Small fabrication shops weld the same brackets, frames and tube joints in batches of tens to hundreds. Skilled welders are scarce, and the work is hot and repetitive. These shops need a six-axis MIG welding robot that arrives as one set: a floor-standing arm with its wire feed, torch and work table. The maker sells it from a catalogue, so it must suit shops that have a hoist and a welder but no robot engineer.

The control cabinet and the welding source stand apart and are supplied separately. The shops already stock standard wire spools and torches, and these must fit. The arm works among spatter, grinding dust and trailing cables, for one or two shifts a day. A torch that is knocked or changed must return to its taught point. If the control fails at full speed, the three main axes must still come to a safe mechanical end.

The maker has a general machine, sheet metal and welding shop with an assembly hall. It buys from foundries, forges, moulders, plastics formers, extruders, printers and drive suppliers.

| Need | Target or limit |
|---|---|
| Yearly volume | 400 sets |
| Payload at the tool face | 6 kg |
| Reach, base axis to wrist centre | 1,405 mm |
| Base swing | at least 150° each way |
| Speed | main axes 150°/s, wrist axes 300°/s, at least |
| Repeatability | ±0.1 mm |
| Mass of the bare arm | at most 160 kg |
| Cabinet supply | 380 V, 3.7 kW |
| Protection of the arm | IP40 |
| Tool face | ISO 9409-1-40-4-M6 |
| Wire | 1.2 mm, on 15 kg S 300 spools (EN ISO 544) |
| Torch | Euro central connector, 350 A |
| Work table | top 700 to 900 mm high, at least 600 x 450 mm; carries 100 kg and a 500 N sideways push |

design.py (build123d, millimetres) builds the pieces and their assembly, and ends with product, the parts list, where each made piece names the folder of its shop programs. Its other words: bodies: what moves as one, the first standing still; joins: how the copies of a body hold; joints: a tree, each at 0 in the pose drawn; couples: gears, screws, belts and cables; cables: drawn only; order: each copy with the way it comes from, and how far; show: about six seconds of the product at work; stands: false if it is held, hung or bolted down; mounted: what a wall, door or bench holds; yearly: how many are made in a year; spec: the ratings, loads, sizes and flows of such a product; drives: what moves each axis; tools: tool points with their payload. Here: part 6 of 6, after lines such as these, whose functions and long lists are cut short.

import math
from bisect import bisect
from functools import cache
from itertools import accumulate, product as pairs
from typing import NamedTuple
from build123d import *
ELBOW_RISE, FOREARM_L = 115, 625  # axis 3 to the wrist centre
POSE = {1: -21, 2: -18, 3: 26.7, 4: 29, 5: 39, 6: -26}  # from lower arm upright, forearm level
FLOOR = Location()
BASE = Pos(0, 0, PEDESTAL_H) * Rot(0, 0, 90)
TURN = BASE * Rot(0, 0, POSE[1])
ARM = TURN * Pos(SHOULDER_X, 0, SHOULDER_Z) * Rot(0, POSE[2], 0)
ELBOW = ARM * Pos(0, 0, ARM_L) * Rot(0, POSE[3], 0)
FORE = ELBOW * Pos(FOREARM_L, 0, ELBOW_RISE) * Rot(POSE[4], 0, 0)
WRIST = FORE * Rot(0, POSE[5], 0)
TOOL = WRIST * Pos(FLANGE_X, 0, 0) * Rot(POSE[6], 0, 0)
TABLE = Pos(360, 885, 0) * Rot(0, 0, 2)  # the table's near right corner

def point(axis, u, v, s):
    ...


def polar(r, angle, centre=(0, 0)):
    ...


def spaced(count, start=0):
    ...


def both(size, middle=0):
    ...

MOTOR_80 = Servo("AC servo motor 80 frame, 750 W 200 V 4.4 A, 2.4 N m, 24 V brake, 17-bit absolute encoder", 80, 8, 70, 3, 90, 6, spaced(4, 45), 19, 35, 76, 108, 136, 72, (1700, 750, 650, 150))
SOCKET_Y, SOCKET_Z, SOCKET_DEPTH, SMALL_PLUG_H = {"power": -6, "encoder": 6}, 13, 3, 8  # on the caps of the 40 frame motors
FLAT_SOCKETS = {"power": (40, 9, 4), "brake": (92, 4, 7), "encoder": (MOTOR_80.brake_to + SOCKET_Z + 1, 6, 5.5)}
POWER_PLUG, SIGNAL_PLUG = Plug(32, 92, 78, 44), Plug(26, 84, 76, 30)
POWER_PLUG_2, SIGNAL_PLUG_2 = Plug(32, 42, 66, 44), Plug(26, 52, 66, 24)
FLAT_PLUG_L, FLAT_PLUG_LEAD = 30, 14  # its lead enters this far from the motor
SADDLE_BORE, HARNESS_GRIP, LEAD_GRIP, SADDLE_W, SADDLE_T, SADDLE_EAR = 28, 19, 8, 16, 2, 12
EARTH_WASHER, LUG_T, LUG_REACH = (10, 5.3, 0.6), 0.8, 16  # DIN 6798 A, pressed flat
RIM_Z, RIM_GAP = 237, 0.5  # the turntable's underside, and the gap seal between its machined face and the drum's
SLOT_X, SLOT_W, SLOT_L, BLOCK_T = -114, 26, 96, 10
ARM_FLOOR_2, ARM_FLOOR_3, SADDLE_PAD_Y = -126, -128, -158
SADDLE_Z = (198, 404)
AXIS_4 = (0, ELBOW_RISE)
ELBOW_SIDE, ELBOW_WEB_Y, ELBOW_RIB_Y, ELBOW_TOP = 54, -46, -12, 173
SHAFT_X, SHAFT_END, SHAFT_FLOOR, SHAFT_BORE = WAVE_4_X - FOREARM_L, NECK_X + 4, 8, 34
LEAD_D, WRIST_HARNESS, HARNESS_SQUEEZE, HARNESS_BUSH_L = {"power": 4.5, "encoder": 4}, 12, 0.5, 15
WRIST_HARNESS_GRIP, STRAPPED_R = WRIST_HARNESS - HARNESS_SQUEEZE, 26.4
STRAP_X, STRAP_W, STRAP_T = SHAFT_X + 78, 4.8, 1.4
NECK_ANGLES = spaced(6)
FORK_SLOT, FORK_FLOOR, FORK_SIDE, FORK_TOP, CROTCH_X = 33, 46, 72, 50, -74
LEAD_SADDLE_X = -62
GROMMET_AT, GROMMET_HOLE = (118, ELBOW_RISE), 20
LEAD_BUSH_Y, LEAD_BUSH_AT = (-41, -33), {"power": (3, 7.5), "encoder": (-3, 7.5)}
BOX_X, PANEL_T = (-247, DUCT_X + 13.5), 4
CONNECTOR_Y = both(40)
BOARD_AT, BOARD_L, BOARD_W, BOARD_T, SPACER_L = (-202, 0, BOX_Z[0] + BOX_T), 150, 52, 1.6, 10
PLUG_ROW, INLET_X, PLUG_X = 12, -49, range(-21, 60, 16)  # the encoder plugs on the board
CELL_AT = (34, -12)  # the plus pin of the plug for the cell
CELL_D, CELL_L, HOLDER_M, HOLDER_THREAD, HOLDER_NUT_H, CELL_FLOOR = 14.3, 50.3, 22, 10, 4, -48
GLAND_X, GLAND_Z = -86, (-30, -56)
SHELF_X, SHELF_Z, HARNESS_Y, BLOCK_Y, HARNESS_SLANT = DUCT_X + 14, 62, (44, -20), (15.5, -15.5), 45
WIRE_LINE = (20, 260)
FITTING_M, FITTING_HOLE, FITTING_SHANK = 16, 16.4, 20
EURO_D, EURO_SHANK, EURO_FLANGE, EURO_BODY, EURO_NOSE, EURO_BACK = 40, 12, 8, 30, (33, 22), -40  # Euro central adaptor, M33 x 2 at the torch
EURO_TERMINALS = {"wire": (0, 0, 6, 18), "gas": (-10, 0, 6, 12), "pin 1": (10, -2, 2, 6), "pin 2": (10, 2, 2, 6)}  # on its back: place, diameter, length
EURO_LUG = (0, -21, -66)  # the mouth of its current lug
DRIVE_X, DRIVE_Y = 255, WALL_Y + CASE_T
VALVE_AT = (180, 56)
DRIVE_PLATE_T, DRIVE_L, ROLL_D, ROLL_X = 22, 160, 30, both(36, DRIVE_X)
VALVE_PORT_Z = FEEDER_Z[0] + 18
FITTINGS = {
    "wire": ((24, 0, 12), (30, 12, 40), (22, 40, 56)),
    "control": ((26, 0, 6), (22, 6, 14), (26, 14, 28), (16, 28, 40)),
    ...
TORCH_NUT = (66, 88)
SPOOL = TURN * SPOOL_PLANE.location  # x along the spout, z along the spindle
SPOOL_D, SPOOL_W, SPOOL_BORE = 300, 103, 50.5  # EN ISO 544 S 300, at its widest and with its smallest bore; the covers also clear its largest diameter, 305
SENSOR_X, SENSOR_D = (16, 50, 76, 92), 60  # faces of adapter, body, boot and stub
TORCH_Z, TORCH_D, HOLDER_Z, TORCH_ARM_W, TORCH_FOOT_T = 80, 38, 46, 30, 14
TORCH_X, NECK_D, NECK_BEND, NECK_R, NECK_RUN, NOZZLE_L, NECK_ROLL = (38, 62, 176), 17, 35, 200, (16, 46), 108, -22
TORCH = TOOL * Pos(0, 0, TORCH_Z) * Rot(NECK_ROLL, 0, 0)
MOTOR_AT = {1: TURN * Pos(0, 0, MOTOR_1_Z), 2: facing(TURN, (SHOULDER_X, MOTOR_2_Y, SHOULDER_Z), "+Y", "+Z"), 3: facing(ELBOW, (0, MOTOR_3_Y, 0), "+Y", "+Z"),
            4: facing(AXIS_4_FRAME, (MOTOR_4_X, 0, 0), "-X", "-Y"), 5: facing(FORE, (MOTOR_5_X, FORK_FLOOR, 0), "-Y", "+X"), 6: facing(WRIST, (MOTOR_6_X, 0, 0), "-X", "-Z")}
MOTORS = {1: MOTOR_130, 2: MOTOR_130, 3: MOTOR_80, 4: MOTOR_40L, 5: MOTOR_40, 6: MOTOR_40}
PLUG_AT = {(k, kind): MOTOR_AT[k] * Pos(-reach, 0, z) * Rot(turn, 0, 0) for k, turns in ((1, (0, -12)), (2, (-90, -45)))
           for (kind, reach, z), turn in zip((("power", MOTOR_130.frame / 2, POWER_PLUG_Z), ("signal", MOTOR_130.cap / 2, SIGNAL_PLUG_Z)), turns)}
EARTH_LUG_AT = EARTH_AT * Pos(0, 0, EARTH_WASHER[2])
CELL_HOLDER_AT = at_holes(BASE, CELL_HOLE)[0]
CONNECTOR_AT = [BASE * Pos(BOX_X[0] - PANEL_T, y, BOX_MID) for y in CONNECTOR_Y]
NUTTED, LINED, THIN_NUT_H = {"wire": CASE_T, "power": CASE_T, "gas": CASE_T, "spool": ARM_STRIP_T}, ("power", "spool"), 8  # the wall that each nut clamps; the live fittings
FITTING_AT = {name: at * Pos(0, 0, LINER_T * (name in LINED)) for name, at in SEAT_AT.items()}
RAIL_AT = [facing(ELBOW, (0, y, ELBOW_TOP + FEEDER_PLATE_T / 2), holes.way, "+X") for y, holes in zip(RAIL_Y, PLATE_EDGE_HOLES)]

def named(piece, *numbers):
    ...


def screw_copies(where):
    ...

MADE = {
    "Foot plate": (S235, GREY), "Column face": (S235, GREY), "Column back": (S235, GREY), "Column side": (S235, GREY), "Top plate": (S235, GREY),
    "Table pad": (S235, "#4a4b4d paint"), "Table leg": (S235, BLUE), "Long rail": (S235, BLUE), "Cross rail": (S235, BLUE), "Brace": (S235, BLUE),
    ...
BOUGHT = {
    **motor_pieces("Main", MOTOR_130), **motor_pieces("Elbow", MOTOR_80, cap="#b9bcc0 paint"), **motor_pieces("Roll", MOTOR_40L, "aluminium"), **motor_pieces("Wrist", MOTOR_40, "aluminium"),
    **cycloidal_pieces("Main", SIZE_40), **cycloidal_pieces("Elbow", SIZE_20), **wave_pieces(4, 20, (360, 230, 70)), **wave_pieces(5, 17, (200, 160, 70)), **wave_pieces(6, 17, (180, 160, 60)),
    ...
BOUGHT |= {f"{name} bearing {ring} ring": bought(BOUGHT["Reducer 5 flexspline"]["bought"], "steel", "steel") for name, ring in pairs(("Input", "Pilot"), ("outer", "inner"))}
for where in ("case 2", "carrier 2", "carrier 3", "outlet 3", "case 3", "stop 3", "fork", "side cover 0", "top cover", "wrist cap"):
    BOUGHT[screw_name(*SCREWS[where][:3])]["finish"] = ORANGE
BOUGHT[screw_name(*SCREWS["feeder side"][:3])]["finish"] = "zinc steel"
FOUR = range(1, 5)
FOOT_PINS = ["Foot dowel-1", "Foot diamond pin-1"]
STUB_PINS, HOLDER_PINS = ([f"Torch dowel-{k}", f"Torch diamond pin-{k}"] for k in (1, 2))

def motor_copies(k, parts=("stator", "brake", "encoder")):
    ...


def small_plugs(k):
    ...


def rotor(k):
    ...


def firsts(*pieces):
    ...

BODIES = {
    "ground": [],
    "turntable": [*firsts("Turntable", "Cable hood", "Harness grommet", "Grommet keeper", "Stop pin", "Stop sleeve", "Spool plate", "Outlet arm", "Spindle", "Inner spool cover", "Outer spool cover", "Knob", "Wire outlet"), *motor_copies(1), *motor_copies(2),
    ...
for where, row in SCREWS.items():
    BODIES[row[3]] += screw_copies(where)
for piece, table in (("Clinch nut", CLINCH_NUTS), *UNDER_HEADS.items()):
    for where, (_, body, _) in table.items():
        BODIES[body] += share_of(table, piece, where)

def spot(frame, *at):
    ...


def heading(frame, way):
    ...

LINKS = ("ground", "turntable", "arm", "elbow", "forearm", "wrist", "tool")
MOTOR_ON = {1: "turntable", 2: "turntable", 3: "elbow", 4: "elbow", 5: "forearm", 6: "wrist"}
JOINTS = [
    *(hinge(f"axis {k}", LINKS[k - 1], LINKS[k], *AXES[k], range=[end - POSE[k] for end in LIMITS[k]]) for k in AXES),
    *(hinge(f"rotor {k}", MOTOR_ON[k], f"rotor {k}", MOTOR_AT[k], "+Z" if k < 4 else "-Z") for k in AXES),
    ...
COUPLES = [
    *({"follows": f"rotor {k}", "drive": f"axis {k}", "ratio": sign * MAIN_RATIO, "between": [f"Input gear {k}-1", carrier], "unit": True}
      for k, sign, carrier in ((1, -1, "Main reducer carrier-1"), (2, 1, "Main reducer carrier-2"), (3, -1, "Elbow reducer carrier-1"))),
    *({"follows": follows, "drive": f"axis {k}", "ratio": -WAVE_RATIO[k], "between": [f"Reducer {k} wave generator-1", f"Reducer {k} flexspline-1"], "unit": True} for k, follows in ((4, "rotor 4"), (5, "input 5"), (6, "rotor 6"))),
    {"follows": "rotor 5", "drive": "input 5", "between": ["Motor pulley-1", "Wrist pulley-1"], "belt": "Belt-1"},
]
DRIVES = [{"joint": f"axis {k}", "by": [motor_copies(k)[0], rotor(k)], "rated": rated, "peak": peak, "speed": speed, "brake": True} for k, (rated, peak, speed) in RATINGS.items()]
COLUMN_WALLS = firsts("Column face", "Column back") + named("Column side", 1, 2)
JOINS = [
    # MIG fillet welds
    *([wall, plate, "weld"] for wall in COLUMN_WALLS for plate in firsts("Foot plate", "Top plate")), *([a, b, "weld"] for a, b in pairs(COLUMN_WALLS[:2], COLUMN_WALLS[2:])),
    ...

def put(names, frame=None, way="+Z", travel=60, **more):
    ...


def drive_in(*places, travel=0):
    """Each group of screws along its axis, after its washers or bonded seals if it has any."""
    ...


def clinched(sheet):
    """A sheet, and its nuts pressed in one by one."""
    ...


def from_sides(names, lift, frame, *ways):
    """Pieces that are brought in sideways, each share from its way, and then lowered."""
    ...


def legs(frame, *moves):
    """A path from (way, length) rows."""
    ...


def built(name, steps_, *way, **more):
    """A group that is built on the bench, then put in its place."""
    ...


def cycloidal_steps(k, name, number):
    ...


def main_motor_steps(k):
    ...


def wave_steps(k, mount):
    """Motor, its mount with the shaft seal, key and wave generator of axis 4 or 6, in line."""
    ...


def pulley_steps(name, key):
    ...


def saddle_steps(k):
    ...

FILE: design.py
def fitting_steps(name, piece):
    at, number = FITTING_AT[name], list(NUTTED).index(name) + 1
    path = legs(at, ("-Z", FITTING_SHANK + 2)) + legs(ELBOW, ("+Y" if name == "spool" else "+Z", 200))
    body, nut = put(f"{piece}-1", at, "+Z", 25), put(f"Fitting nut-{number}", path=path)
    if name not in LINED:
        return [body, nut]
    bush = "Keyed bush-1" if name == "power" else "Insulating bush-1"
    return [put(bush, at, "+Z", 10), body, put(f"Insulating washer-{LINED.index(name) + 1}", path=path), nut]


ORDER = [
    put("Foot plate-1"), put(COLUMN_WALLS[:2], FLOOR), put(COLUMN_WALLS[2:], FLOOR, "+Z", 280), put("Top plate-1", FLOOR), put(FOOT_PINS, FLOOR, "+Z", 15),
    *built("table", [put(named("Long rail", 1, 2)), put(named("Cross rail", 1, 2), FLOOR, "+Z", 100), put(named("Table leg", *FOUR), FLOOR, "-Z"), put(named("Brace", 1, 2), FLOOR, "-Z", 220),
                     put(named("Table pad", *FOUR), FLOOR, "-Z"), put("Table top-1", FLOOR), put("Fence-1", FLOOR), *drive_in("fence"), put("Nut M10-1", TABLE, "+Y", 15)], FLOOR),
    *(step for piece in ("Anchor", "Washer M12", "Nut M12") for step in from_sides(named(piece, *FOUR), 50, FLOOR, "-X", "+X")), put(named("Floor screw", *FOUR), FLOOR, "+Z", 800),
    *built("foot", [
        put("Base-1"), put("Stop block-1", BASE, "-X"), *drive_in("stop block", "stop top", "bonding"),
        *built("turntable", [put("Turntable-1"), put("Main input seal-1", TURN, "+Z", 150), put("Main input seal-2", TURN, "+Y"), *cycloidal_steps(1, "Main", 1), *cycloidal_steps(2, "Main", 2),
                             put("Harness grommet-1", TURN, "-Z", 20), put("Grommet keeper-1", TURN, "-Z", 30), *drive_in("keeper"),
                             *built("stop pin", [put("Stop pin-1"), put("Stop sleeve-1", TURN, "-Z", 30)], TURN, "-Z", 80), *drive_in("stop 1"),
                             put(named("Stop buffer", 1, 2), TURN, "-Y", 30), *drive_in("buffers", travel=30), *drive_in("inlet 1", "inlet 2")], FLOOR),
        *drive_in("carrier 1", "outlet 1")], FLOOR),
    *from_sides(named("Washer M16", *FOUR), 20, BASE, "-X", "+X"), *from_sides(screw_copies("foot"), 45, BASE, "-X", "+X"),
    *main_motor_steps(1), *main_motor_steps(2),
    *built("lower arm", [put("Lower arm-1"), put("Elbow buffer-1", ARM, "+Y", 30), *drive_in("elbow buffer")], ARM, "-Y"), *drive_in("carrier 2", "outlet 2"),
    *built("elbow", [
        put("Elbow housing-1"), put("Elbow input seal-1", ELBOW, "+Y", 30), *cycloidal_steps(3, "Elbow", 1), put("Stop bush-1", ELBOW, "-Y", 30), *drive_in("stop 3"), *saddle_steps(3),
        put(firsts("Reducer 4 circular spline", "Reducer 4 flexspline"), ELBOW, "-X", 40), *drive_in("case 4"), put("Reducer 4 O-ring-1", ELBOW, "-X", 10),
        *built("shaft 4", [put("Axis 4 shaft-1"), put(firsts("Neck bearing outer ring", "Neck bearing inner ring"), ELBOW, "+X", 30), put("Harness strap-1", in_place="tied")], ELBOW, "+X", 160),
        *drive_in("output 4", travel=165),
        *built("motor 4", wave_steps(4, "Motor cup-1"), ELBOW, "-X", 40), *drive_in("cup"), put(small_plugs(4), MOTOR_AT[4], "-X", 15), put("Neck seal-1", ELBOW, "+X", 20), *main_motor_steps(3)], ELBOW, "+Y"),
    *drive_in("carrier 3", "outlet 3", "inlet 3"),
    put("Harness bush-1", FORE, "+X", 20), put("Neck dowel-1", FORE, "+X", 15), put("Neck-1", FORE, "+X", 20), put(screw_copies("neck"), FORE, "+X", 205),
    *built("fork", [
        put("Fork-1"), put("Neck dowel-2", FORE, "-X", 15), put("Wrist seal-1", FORE, "+Y", 45), put("Wrist housing-1", FORE, "+X", 110),
        *built("reducer 5", [put(firsts("Reducer 5 circular spline", "Reducer 5 flexspline", "Reducer 5 wave generator", "Input bearing outer ring", "Input bearing inner ring", "Pilot bearing outer ring", "Pilot bearing inner ring")),
                             *pulley_steps("Wrist", 4)], FORE, "+Y", 50),
        *drive_in("case 5"), put(screw_copies("output 5"), FORE, "-Y", 115), put("Lead guide-1", FORE, "-Y", 55),
        *built("journal", [put("Journal-1"), put(firsts("Wrist bearing outer ring", "Wrist bearing inner ring"), FORE, "+Y", 15)], FORE, "-Y", 55), *drive_in("journal"),
        *built("motor 5", [put([*motor_copies(5), rotor(5)]), put("Motor plate-1", FORE, "+Y", 30), *drive_in("motor 5"), *pulley_steps("Motor", 2)], FORE, "+Y", 135),
        put("Belt-1", in_place="wound"), *drive_in("motor plate"),  # the belt is endless, and is slipped on with the motor slid in
        *built("drive 6", [*wave_steps(6, "Motor ring-1"), *built("reducer 6", [put(firsts("Reducer 6 circular spline", "Reducer 6 flexspline")), put("Reducer 6 O-ring-1", WRIST, "-X", 10)], WRIST, "+X", 40)], WRIST, "+X", 140),
        put(small_plugs(5), path=legs(FORE, ("-X", 5), ("-Y", 45))), put(small_plugs(6), WRIST, "+Z", 35), put("Lead bush-1", FORE, "-Y", 45), put("Lead saddle-1", FORE, "-Y", 30), *drive_in("lead saddle", travel=35),
        *drive_in("case 6"), put("Flange seal-1", WRIST, "+X", 15),
        *built("tool flange", [put("Tool flange-1"), put("Tool dowel-1", TOOL, "+X", 15)], TOOL, "+X", 15), *drive_in("flange")], FORE, "+X", 20),
    *(put(copy, path=[[28 * v for v in heading(FORE, "-X")], [20 * v for v in heading(FORE, point("X", *polar(1, a), 0))]]) for copy, a in zip(screw_copies("fork"), NECK_ANGLES)),
    put("Wrist cap-1", WRIST, "+Z", 15), *drive_in("wrist cap"), put("Top cover-1", FORE, "+Z", 15), *drive_in("top cover", "fork plug", travel=20),
    *(step for k, way in enumerate(("-Y", "+Y")) for step in (put(f"Side gasket-{k + 1}", FORE, way, 15), put(f"Side cover-{k + 1}", FORE, way, 15), *drive_in(f"side cover {k}"))),
    *built("elbow cover", [put("Elbow cover-1"), put("Grommet-1", ELBOW, "+Y", 10)], ELBOW, "+Y", 15), *drive_in("elbow cover"),
    *saddle_steps(1), *saddle_steps(2), put("Cable hood-1", TURN, "-X"), *drive_in("hood"),
    *built("clamp bar", [*clinched("Clamp bar-1"), put(named("Harness saddle", 1, 2), FLOOR, "+Z", 20), *drive_in("harness saddles")], BASE, "-X", 40), *drive_in("clamp bar"),
    put("Earth lock washer-1", BASE, "-X", 10), put("Earth lug-1", BASE, "-X", 10), *drive_in("earth"),
    *built("connector box", [*clinched("Connector box-1"), put(named("Corner sealant", *FOUR), BASE, "+X", 100),
                             *built("board", [put("Battery board-1"), put(named("Standoff", *FOUR), FLOOR, "-Z", 15), *drive_in("board")], BASE, "+X", 80), *drive_in("standoffs"),
                             put("Cell holder-1", BASE, "+Y"), put("Holder nut-1", path=legs(BASE, ("-Y", 55), ("+X", 80)))], BASE, "-X", 25), *drive_in("box right", "box left", "box ties 0", "box ties 1"),
    put("Encoder cell-1", BASE, "+Y"), put("Cell holder cap-1", BASE, "+Y", 15),
    put("Connector panel-1", BASE, "-X", 15), *drive_in("panel"), put(firsts("Connector housing", "Power connector housing"), BASE, "-X", 25), *drive_in("connectors"),
    *(put(firsts(f"{name} hood", f"{name} gland"), BASE, "-X", 25) for name in ("Connector", "Power connector")),
    *built("spool plate", [put("Spool plate-1"), put("Spindle-1", TURN, "+Y", 15), *drive_in("spindle"), put("Outlet arm-1", SPOOL, "+X", 120), *drive_in("outlet arm"), *fitting_steps("spool", "Wire outlet")], TURN, "+Y", 30), *drive_in("spool plate"),
    put("Inner spool cover-1", TURN, "+Y", 130), *drive_in("shell"), put("Spool hub-1", TURN, "+Y", 120), put("Wire spool-1", TURN, "+Y", 120), put("Spool nut-1", TURN, "+Y", 15), put("Outer spool cover-1", TURN, "+Y", 70), put("Knob-1", TURN, "+Y", 20),
    *built("feeder plate", [put("Feeder plate-1"), put(named("Insulator", *FOUR), ELBOW, "+Z", 10), *drive_in("feet below"),
                            *(step for k in (0, 1) for step in (put(f"Tie rail-{k + 1}", RAIL_AT[k], "+Z", 20), *drive_in(f"rail {k}")))], ELBOW, "+Z", 20), *drive_in("feeder plate"),
    *built("feeder", [
        *clinched("Feeder chassis-1"), put("Gas valve-1", ELBOW, "+Z", 30), *drive_in("valve"),
        *(step for fit in (("wire", "Wire inlet"), ("power", "Current socket"), ("gas", "Gas inlet")) for step in fitting_steps(*fit)), put("Control socket-1", ELBOW, "-X", 25), *drive_in("control socket", "case bonding"),
        put(firsts("Torch socket", "Torch socket body"), ELBOW, "+X", 70), *drive_in("torch socket"), put("Torch socket lug-1", ELBOW, "+Y"), put(firsts("Torch plug body", "Torch plug"), ELBOW, "+X", 25),
        *built("feed drive", [*clinched("Feeder wall-1"), put("Feed motor-1", ELBOW, "-Y", 30), put("Feed plate-1", ELBOW, "+Y", 50), *drive_in("feed drive")], ELBOW, "+Z", 210), *drive_in("wall 0", "wall 1")], ELBOW, "+Z", 20),
    *drive_in("feet above", travel=210), put("Feeder cover-1", ELBOW, "-Y", 100), *drive_in("feeder side"),

    *built("lid", [*clinched("Feeder lid-1"), put(firsts("Latch housing", "Latch wing"), ELBOW, "+Y", 15), put("Latch nut-1", ELBOW, "-Y", 15), put("Latch cam-1", ELBOW, "-Y", 10), *drive_in("latch cam")],
           path=legs(ELBOW, ("+Z", 12), ("+Y", 100))),
    *(put([f"Fixed hinge leaf-{k}", f"Moving hinge leaf-{k}"], ELBOW, "+Z", 10) for k in (1, 2)), *drive_in("fixed leaves", "moving leaves"), *saddle_steps(4), *saddle_steps(5),
    put("Sensor adapter-1", TOOL, "+X", 15), *drive_in("sensor adapter"), put(firsts("Sensor body", "Sensor switch", "Sensor boot", "Sensor stub"), TOOL, "+X", 15), *drive_in("sensor", travel=90),
    *built("torch arm", [put("Torch arm-1"), put(STUB_PINS, TOOL, "-X", 15), put(HOLDER_PINS, TOOL, "+Z", 15)], TOOL, "+X", 15), *drive_in("torch arm"),
    *built("torch", [put("Torch holder-1"), *built("torch body", [put(firsts("Torch body", "Torch collar")), put("Torch ring-1", TOOL, "+X", 85), *drive_in("torch ring")], TOOL, "-X", 90), put(firsts("Torch neck", "Nozzle"), TOOL, "+X", 15), *drive_in("pinch")], TOOL, "+Z", 30),
    *drive_in("holder"), put("Work tube-1", FLOOR),
]

FRAME_OF = {"floor": FLOOR, **dict(zip(LINKS, (BASE, TURN, ARM, ELBOW, FORE, WRIST, TOOL)))}
RUBBER, SLEEVE = "black rubber", "#8d97a3 plastic"


def on(body, *points):
    """Points of a cable in that link's frame; a fourth item is its direction there."""
    return [(body.replace("floor", "ground"), Vector(spot(FRAME_OF[body], *p[:3])), Vector(heading(FRAME_OF[body], p[3])) if p[3:] else None) for p in points]


def at_end(body, place, way, *at):
    return [(body, Vector(spot(place, *at)), Vector(heading(place, way)))]


def bow(*poles):
    """A smooth bend between two runs of a cable: how far it follows the first one's direction, places that draw it aside, and how far it follows the second one's."""
    return poles


def bowed(d, start, poles, end):
    (body, a, out), (_, b, into), (first, *between, last) = start, end, poles
    path = Bezier(a, a + out * first, *(Vector(spot(FRAME_OF[body], *pole)) for pole in between), b - into * last, b)
    count = math.ceil(path.length / (1.5 * d))
    return [(body, path @ (k / count), path % (k / count)) for k in range(1, count)]


def joined(d, *runs):
    return [stop for k, run in enumerate(runs) for stop in (bowed(d, runs[k - 1][-1], run, runs[k + 1][0]) if isinstance(run, tuple) else run)]


def cable(d, finish, *runs):
    stops = joined(d, *runs)
    spans = [b[1] - a[1] for a, b in zip(stops, stops[1:])]
    ways = [way or (a / a.length ** 2 + b / b.length ** 2).normalized() for (_, _, way), a, b in zip(stops, [spans[0], *spans], [*spans, spans[-1]])]
    return {"d": d, "finish": finish, "through": [[body, list(at), [round(v, 4) for v in way]] for (body, at, _), way in zip(stops, ways)]}


def along(body, place, angles):
    """Points of a curve whose place is a function of an angle."""
    return on(body, *((*place(a), Vector(place(a + 0.01 * (angles[1] - angles[0]))) - Vector(place(a - 0.01 * (angles[1] - angles[0])))) for a in angles))


def fitting_end(name, way, body="elbow"):
    return at_end(body, FITTING_AT[name], way, 0, 0, FITTINGS[name][-1][2])


def fitting_back(name, way):
    return at_end("elbow", FITTING_AT[name], way, 0, 0, -FITTING_SHANK)


def plug_end(k, kind, plug):
    return at_end("turntable", PLUG_AT[k, kind], "+Z", -plug.reach, 0, -plug.drop)


def base_loop(r, side, rise, *bows):
    """A harness from the connector box round the post, in a rolling loop that lets axis 1 turn, and up through the grommet."""
    (low, high), slant = LOOP_Z, Vector(0, *polar(1, 90 + HARNESS_SLANT))
    ring = lambda angle, z: (*polar(r, angle), z)
    bend, step = (high - low) / 2, round(math.degrees(30 / r))
    loop = lambda a: ring(LOOP_AT - math.degrees(bend * math.sin(math.radians(a)) / r), low + bend - bend * math.cos(math.radians(a)))
    leg = range(LOOP_AT + step, LOOP_AT + 3 * step, step)
    return [on("ground", (HARNESS_X, side, HARNESS_Z, "+X"), (SHELF_X + SADDLE_W / 2, side, HARNESS_Z, "+X")), bows[0],
            along("ground", lambda a: ring(a, low), leg[::-1]) + along("ground", loop, range(0, 181, 20)) + along("ground", lambda a: ring(a, high), leg), bows[1],
            on("turntable", *((*Vector(SLOT_X, rise, RIM_Z + BLOCK_T / 2) + slant * s, slant) for s in both(BLOCK_T)))]


def through_saddles(x):
    return on("arm", *((x, SADDLE_PAD_Y - 8, z, "-Z") for saddle in SADDLE_Z[::-1] for z in both(-SADDLE_W, saddle)))


def torch_terminal(name):
    x, y, _, length = EURO_TERMINALS[name]
    return at_end("elbow", FITTING_AT["torch"], "+Z", x, y, EURO_BACK - length)


def small_plug_end(k, kind):
    """The lead enters the plug's end that looks toward the motor's shaft; on motor 6, its top."""
    motor, z = MOTORS[k], MOTORS[k].brake_to + SOCKET_Z
    if k == 6:
        return at_end("wrist", MOTOR_AT[k], "+X", -motor.frame / 2 - SMALL_PLUG_H, SOCKET_Y[kind], z + 4)
    return at_end(MOTOR_ON[k], MOTOR_AT[k], "+Z", -(motor.frame + SMALL_PLUG_H) / 2, SOCKET_Y[kind], z - 6.5)


def flat_plug_end(kind):
    return at_end("elbow", MOTOR_AT[3], "-Y", -MOTOR_80.frame / 2 - FLAT_PLUG_LEAD, FLAT_PLUG_L / 2, FLAT_SOCKETS[kind][0])


def wrist_leads():
    """From the grommet that grips them, nearly three loose turns round the shaft of axis 4, under the strap, in by the slot, and to the bush."""
    x, r, pitch, start, step = GROMMET_AT[0], 33.5, 10.5, 65, 15
    coil = along("elbow", lambda a: (x + pitch * (a - start) / 360, *polar(r, -a, AXIS_4)), range(start, start + 60 * step, step))
    middle = joined(LEAD_D["encoder"], on("elbow", (x, ELBOW_SIDE + 2, ELBOW_RISE, "-Y")), BOWS["coil in"], coil, BOWS["coil out"],
                    on("forearm", *((s, STRAPPED_R, 0, "+X") for s in both(STRAP_W / 2, STRAP_X))), BOWS["slot"], on("forearm", (SHAFT_END - HARNESS_BUSH_L - 2, 0, 0, "+X")))
    sides = list(accumulate(middle, lambda side, stop: (side - stop[2] * side.dot(stop[2])).normalized(), initial=Vector(heading(ELBOW, "+X"))))[1:]
    lead = lambda u, v: [(body, at + side * u + way.cross(side) * v, way) for (body, at, way), side in zip(middle, sides)]
    return [cable(LEAD_D[kind], RUBBER, lead(*polar(off, angle))) for (kind, off), angle in zip([("power", 2.9), ("encoder", 3.1)] * 2, spaced(4))]


def motor_6_lead(kind):
    """Through the saddle in the side pocket, two loose turns round axis 5 that open and close with it, and through the guide and its bush."""
    side = math.copysign(1, SOCKET_Y[kind])
    r, held, (x, z) = 24 - 2.3 * side, -FORK_FLOOR - LEAD_GRIP / 2 + 1, LEAD_BUSH_AT[kind]
    coil = along("forearm", lambda a: point("Y", *polar(r, a - 90), -57 - 4.7 * a / 360), range(0, 691, 30))
    to_saddle, to_coil, to_bush, to_plug = BOWS[kind]
    return cable(LEAD_D[kind], RUBBER, on("forearm", (*WRIST_BRANCH, "+X")), to_saddle, on("forearm", *((s, held, 2.1 * side, "+X") for s in both(SADDLE_W / 2, LEAD_SADDLE_X))), to_coil,
                 coil[:-1] + [("wrist", *coil[-1][1:])], to_bush, on("wrist", *((x, y, z, "+Y") for y in LEAD_BUSH_Y)), to_plug, small_plug_end(6, kind))


def cable_tie(finish, body, at, way, tail, length, r=16):
    """A band round two lines, which run along way, and its uncut tail."""
    plane = Plane(at, x_dir=Vector(way).cross(Vector(tail)).cross(Vector(way)), z_dir=way)
    band = [plane.from_local_coords((*polar(r, angle), 0)) for angle in range(0, 331, 55)]
    return cable(3, finish, on(body, *map(tuple, band + [band[0] + Vector(tail).normalized() * s for s in (12, length)])))


WRIST_BRANCH, LOOP_AT, LOOP_Z = (-186, 0, 0), 45, (36, 208)
BOWS = {
    "coil in": bow(19, 18), "coil out": bow(19, (136, 21, 140), 13), "slot": bow(30, 38),
    "power": (bow(18, (-146, -5, -12), (-109, -65, -49), 34), bow(19, (-30, -63, -20), (-17, -57, -21), 20), bow(20, (25, -76, -3), (17, -63, 12), 19), bow(19, (-18, -20, 24), (24, -5, 20), (2, -7, 59), 19)),
    "encoder": (bow(20, (-145, -12, 11), (-113, -63, 48), 29), bow(13, (-32, -55, -1), (-19, -57, -17), 9), bow(19, (26, -78, 11), (-10, -68, 17), 14), bow(34, (-30, -31, 58), (61, 9, 3), (-35, 53, 48), 29)),
}
HARNESS_X, BRANCH, TURN_END, CONDUIT_START, ELBOW_END = -176, (-120, -58, 335), (-133, 16, 320), (-136, -150, 248, (0.55, -1, -0.45)), (92, 16, 0)
FROM_ELBOW_END = on("elbow", (*ELBOW_END, "-X"))
HARNESS_Z = SHELF_Z + HARNESS_GRIP / 2
INSERT_X, BOARD_TOP = BOX_X[0] - PANEL_T + 18, BOARD_AT[2] + SPACER_L + BOARD_T
# Supply, the arm's own from the cabinet through the two base connectors (the stop buttons and contactors are in the cabinet and cut all six drives):
#   servo drives 1 and 2, 200 V, 9 A rated and 27 A peak, 2.5 mm2: the six 40 A poles of the power connector, turntable harness, power plugs 1 and 2
#   servo drive 3, 200 V, 4.4 A and 13 A peak, 1 mm2: two 10 A poles a phase, arm harness, its power plug
#   servo drives 4 to 6, 200 V, 1.6 A and 5 A peak at most, 0.3 mm2: nine 10 A poles, arm harness, wrist harness to 5 and 6, each motor's power plug
#   protective earth, 2.5 mm2: power connector, its own screw on the base, and a core in each motor's lead; each drive guards its motor against overload
#   brake outputs, 24 V, 3.2 A in all: six 10 A poles and two for their returns, and a pair in each motor's power lead; motor 3's brake has a lead and plug of its own
#   encoder supply, 5 V, 0.6 A, and six serial pairs: encoder connector, battery board, a screened lead to each motor's encoder plug; the 3.6 V cell keeps the counts
#   welding source, 350 A at 12 to 36 V: hanging cable, current socket, torch socket, torch cable, contact tip; 50 mm2 at least; the source's return lead, left out with it, is clamped to the table
#   feeder supply, 24 V, 4 A, from the welding source: control cable, feed motor and gas valve
#   collision sensor, 24 V switch, on a stop input of the controller: its lead, torch cable, control cable
CABLES = [
    # From the cabinet
    cable(16, RUBBER, at_end("ground", CONNECTOR_AT[0], "-Z", GLAND_X, 0, GLAND_Z[1]), on("floor", (46, -336, 285), (78, -335, 232), (147, -320, 184), (243, -290, 151), (308, -220, 114), (340, -130, 50), (365, -30, 8), (380, 60, 8))),
    cable(18, RUBBER, at_end("ground", CONNECTOR_AT[1], "-Z", GLAND_X, 0, GLAND_Z[1]), on("floor", (-46, -338, 280), (-50, -336, 150), (-20, -320, 40), (70, -285, 9), (170, -250, 45), (270, -170, 115), (310, -40, 150), (330, 110, 90), (340, 230, 9), (345, 320, 9))),
    # In the connector box
    *(cable(d, RUBBER, on("ground", (INSERT_X, CONNECTOR_Y[1], z, "+X"), (HARNESS_X, side, HARNESS_Z, "+X"))) for d, z, side in zip((13, 11), (80, 98), HARNESS_Y)),
    cable(4, "#8fb52a plastic", on("ground", (INSERT_X, CONNECTOR_Y[1], 120, "+X"), (-204, 62, 120), (-184, 80, 140)), at_end("ground", EARTH_LUG_AT, "-X", LUG_REACH, 0, 2.3)),
    cable(3, RUBBER, at_end("ground", CELL_HOLDER_AT, "-Z", 0, 0, CELL_FLOOR - 3), on("ground", (-196, 28, 124), (-188, 26, 80), (BOARD_AT[0] - CELL_AT[1], CELL_AT[0] - 1, BOARD_TOP, "-Z"))),
    cable(6, RUBBER, on("ground", (INSERT_X, CONNECTOR_Y[0], 84, "+X"), (BOARD_AT[0] - PLUG_ROW, INLET_X, BOARD_TOP, "-Z"))),
    *(cable(5, RUBBER, on("ground", (BOARD_AT[0] - PLUG_ROW, plug, BOARD_TOP, "+Z"), (HARNESS_X, HARNESS_Y[axis > 2], HARNESS_Z, "+X"))) for axis, plug in enumerate(PLUG_X, 1)),
    # Turntable harness and the leads of motors 1 and 2
    cable(20, SLEEVE, *base_loop(116, HARNESS_Y[0], BLOCK_Y[0], bow(54, (-71, 96, 70), (-74, 77, 58), 58), bow(52, (-76, 100, 192), 19)),
          bow(126, (-258, -54, 217), (-131, -190, 343), (-185, -115, 186), 172), on("turntable", (*BRANCH, (-0.5, 1, 0)))),
    cable(18, SLEEVE, on("turntable", (*BRANCH, (-0.5, 1, 0)), (*TURN_END, (0, 1, -0.3)))),
    cable(10, RUBBER, on("turntable", (*BRANCH, (-0.5, 1, 0)), (-146, -16, 343)), plug_end(1, "power", POWER_PLUG)),
    cable(7, RUBBER, on("turntable", (*BRANCH, (-0.5, 1, 0)), (-132, -28, 368), (-132, -26, 420)), plug_end(1, "signal", SIGNAL_PLUG)),
    cable(10, RUBBER, on("turntable", (*TURN_END, (0, 1, -0.3)), (-122, 54, 314), (-90, 92, 324), (-36, 106, 332), (44, 106, 328)), plug_end(2, "power", POWER_PLUG_2)),
    cable(7, RUBBER, on("turntable", (*TURN_END, (0, 1, -0.3)), (-116, 54, 326), (-88, 86, 340), (-36, 102, 344), (50, 106, 342), (96, 124, 324)), plug_end(2, "signal", SIGNAL_PLUG_2)),
    # Arm harness and the leads of motors 3 to 6
    cable(20, SLEEVE, *base_loop(93, HARNESS_Y[1], BLOCK_Y[1], bow(67, (-67, 61, 61), (-103, 12, 73), 75), bow(51, (-65, 68, 194), 38)), bow(25, (-125, -72, 290), 69), on("turntable", CONDUIT_START)),
    cable(SADDLE_BORE, SLEEVE, on("turntable", CONDUIT_START, (-92, -195, 219), (-31, -211, 196), (47, -217, 221), (121, -210, 265)),
          on("arm", (-47, -196, -74), (-8, -186, 6), (0, -156, 68, "+Z"), (0, -156, 84, "+Z"), (0, -138, 140), (0, -122, 210), (0, -118, 400), (0, -128, 450), (0, -158, 493, "+Z"), (0, -158, 511, "+Z"), (34, -168, 548), (98, -166, 570)),
          on("elbow", (170, -135, 62), (216, -94, 54), (204, -42, 26), (162, 8, 2), (114, *ELBOW_END[1:], "-X"), (*ELBOW_END, "-X"))),
    cable(8, RUBBER, FROM_ELBOW_END, bow(39, 45), flat_plug_end("power")),
    cable(4, RUBBER, FROM_ELBOW_END, bow(33, 34), flat_plug_end("brake")),
    cable(6, RUBBER, FROM_ELBOW_END, bow(43, 44), flat_plug_end("encoder")),
    *(cable(d, RUBBER, on("elbow", (*ELBOW_END, "-X"), (60, 20, 16), (46, 28, 54), (12 + SOCKET_Y[kind], 34, 100 + SOCKET_Y[kind])), small_plug_end(4, kind)) for kind, d in LEAD_D.items()),
    cable(WRIST_HARNESS, SLEEVE, FROM_ELBOW_END, bow(80, (37, 149, 80), 51), on("elbow", *((GROMMET_AT[0], y, ELBOW_RISE, "-Y") for y in (ELBOW_SIDE + 10, ELBOW_SIDE)))),
    *wrist_leads(),
    cable(WRIST_HARNESS, SLEEVE, on("forearm", (SHAFT_END - HARNESS_BUSH_L - 2, 0, 0, "+X"), (*WRIST_BRANCH, "+X"))),
    *(cable(d, RUBBER, on("forearm", (*WRIST_BRANCH, "+X")), bow(28, 22), small_plug_end(5, kind)) for kind, d in LEAD_D.items()),
    *(motor_6_lead(kind) for kind in LEAD_D),
    # Welding lines
    cable(1.2, "copper", at_end("turntable", SPOOL, (1, 0.2, 0), *polar(SPOOL_D / 2 - 9.5, -79), 0), at_end("turntable", FITTING_AT["spool"], "+Z", 0, 0, -FITTING_SHANK)),
    # The wire conduit is 1.8 m long and bows out backward: its fittings are at most 1.4 m apart, which takes 1.7 m with bends of 100 mm radius.
    cable(16, "#2e3036 plastic", fitting_end("spool", "+Z", "turntable"), on("turntable", (-443, 151, 616), (-565, 55, 650), (-669, -120, 691), (-686, -252, 746), (-622, -377, 841)),
          on("elbow", (-451, -403, -71), (-275, -262, 72), (-77, -22, 203), (10, 16, 250)), fitting_end("wire", "-Z")),
    cable(30, "#26262a plastic", at_end("elbow", FITTING_AT["torch"], "+Z", 0, 0, TORCH_NUT[1]), on("elbow", (555, 24, 270), (690, 48, 330), (830, 82, 400), (922, 66, 432), (903, -12, 388), (802, -70, 317), (712, -70, 244), (702, -22, 184)), at_end("tool", TORCH, "+X", TORCH_X[0], 0, 0)),
    cable(18, "#48484a plastic", fitting_end("power", "+Z"), on("elbow", (-13, -55, 182), (-83, -78, 67), (-135, -112, -63)), on("floor", (117, -275, 857), (123, -275, 607), (138, -275, 434), (165, -275, 273), (231, -275, 138), (325, -275, 52), (440, -275, 9), (520, -275, 9))),
    cable(13, "#3a3a3c plastic", fitting_end("control", "+Z"), on("elbow", (-30, -54, 228), (-99, -68, 151), (-144, -100, 55), (-140, -145, -22)), on("arm", (-104, -182, 575), (-50, -196, 512), (-16, -180, 460)), through_saddles(-7),
          on("arm", (8, -184, 112), (34, -200, 16), (42, -212, -86), (4, -216, -166)), on("turntable", (164, -231, 201), (39, -241, 196), (-48, -231, 224), (-107, -227, 220)), on("floor", (142, -178, 455), (190, -180, 370), (248, -125, 268), (262, -30, 145), (290, 50, 40), (325, 140, 7), (345, 220, 7))),
    cable(12, RUBBER, fitting_end("gas", "+Z"), on("elbow", (10, 34, 212), (-70, -14, 148), (-132, -90, 40), (-146, -146, -56)), on("arm", (-136, -184, 550), (-68, -206, 498), (-8, -194, 462)), through_saddles(7),
          on("arm", (24, -182, 112), (50, -198, 16), (58, -212, -90), (16, -218, -180)), on("turntable", (168, -234, 187), (39, -243, 182), (-45, -233, 210), (-95, -229, 208)), on("floor", (156, -168, 452), (198, -166, 372), (248, -110, 268), (262, -14, 145), (286, 64, 40), (312, 146, 6), (331, 224, 6))),
    cable_tie("black plastic", "turntable", (-155, -122, 268), (0.2, -1, -0.25), (1, 0.3, -0.5), 16, r=24),
    cable_tie("white plastic", "turntable", (-89, -229, 214), (-1, 0.1, -0.1), (0.6, -0.5, -0.65), 210),
    cable_tie("black plastic", "floor", (194, -173, 371), (0.5, 0.2, -1), (1, 0, 0), 35), cable_tie("black plastic", "floor", (262, -22, 145), (0.2, 0.8, -1), (1, 0, 0), 35),
    # In the feeder, and last the collision sensor's lead to the torch cable
    cable(6, RUBBER, fitting_back("control", "-Z"), on("elbow", (DRIVE_X - 34, -45, 270, "+X"))),
    cable(5, RUBBER, fitting_back("control", "-Z"), on("elbow", (146, -38, 250), (154, -9, 233), (156, 28, 236), (VALVE_AT[0] - 9, VALVE_AT[1] - 9, 238, (1, 1, 0)))),
    cable(14, RUBBER, fitting_back("power", "-Z"), bow(69, (168, 57, 203), (160, -69, 226), (191, 110, 163), 96), at_end("elbow", FITTING_AT["torch"], "+Z", *EURO_LUG)),
    cable(3, RUBBER, fitting_back("control", "-Z"), on("elbow", (138, -36, 246), (140, -9, 234), (150, 30, 262), (200, 44, 306), (320, 44, 300)), torch_terminal("pin 1")),
    cable(8, SLEEVE, fitting_back("gas", "-Z"), on("elbow", (VALVE_AT[0] - 30, VALVE_AT[1], VALVE_PORT_Z, "+X"))),
    cable(8, SLEEVE, on("elbow", (VALVE_AT[0] + 30, VALVE_AT[1], VALVE_PORT_Z, "+X")), bow(66, (305, 45, 207), 35), torch_terminal("gas")),
    cable(4, "brass", fitting_back("wire", "-Z"), on("elbow", (DRIVE_X - DRIVE_L / 2 + 2, *WIRE_LINE, "+X"))),
    cable(4, "brass", on("elbow", (DRIVE_X + DRIVE_L / 2 - 2, *WIRE_LINE, "+X")), torch_terminal("wire")),
    cable(3, RUBBER, on("tool", (36, 0, SENSOR_D / 2 + 1, "+Z"), (34, 0, 50), (TORCH_X[0] - 3, 0, TORCH_Z - 12, "+Z"))),
]

# Taught points, axes 1 to 6: approach, a fillet weld along the tube, retreat, and home by way of the nozzle's cleaning position.
TAUGHT = [(1, False, (-6.5, -13.1, 43.2, 40.1, -16.1, 8.7)), (0.4, False, (-4.6, -5.3, 41.2, 41.3, -21.8, 12.6)),
          *((0.6, True, angles) for angles in ((1.1, -6.9, 44.2, 39.4, -25, 10), (6.7, -7.6, 46.3, 37, -27.7, 6.8), (11.9, -7.5, 47.4, 34.3, -29.4, 3.1), (16.7, -6.6, 47.3, 31.6, -30.1, -1.1))),
          (0.4, False, (14.5, -21.4, 49.5, 29.3, -16.1, -9.5)), (0.5, False, (0, -25, 20, 15, 20, -20)), (0.8, False, (-50, -12, 5, -10, 92, -60)), (0.8, False, POSE.values())]
SHOW = [{"move": {f"axis {k}": round(angle - POSE[k], 1) for k, angle in zip(POSE, angles)}, "seconds": seconds, "steady": steady} for seconds, steady, angles in TAUGHT]

product = {
    "name": "Six-axis MIG welding robot, 6 kg, 1405 mm",
    "yearly": 400,
    "pieces": {**{name: {"folder": name.lower().replace(" ", "_"), "material": row[0], "finish": row[1]} for name, row in MADE.items()}, **BOUGHT},
    "bodies": BODIES,
    "joins": JOINS,
    "joints": JOINTS,
    "couples": COUPLES,
    "drives": DRIVES,
    "tools": [{"on": "Tool flange-1", "at": spot(TOOL, 0, 0, 0), "payload_kg": 6}],
    "cables": CABLES,
    "order": ORDER,
    "show": SHOW,
    "stands": False,
    "mounted": ["Foot plate-1", *named("Table pad", *FOUR), *named("Anchor", *FOUR), *named("Floor screw", *FOUR)],
    # 143 kg of arm; pedestal 87, table and work 92, feeder 9, spool set 21 and torch 2 are estimates.
    # Volts and watts are what the cabinet takes; the arm gets 200 V from its drives
    # IP40 is the arm's rating; the louvred feeder holds only 24 V and the welding voltage.
    "spec": {"grams": 354000, "volts": 380, "watts": 3700, "ip": 40, "mates": [["Tool flange-1", "PCD 40"]]},
}
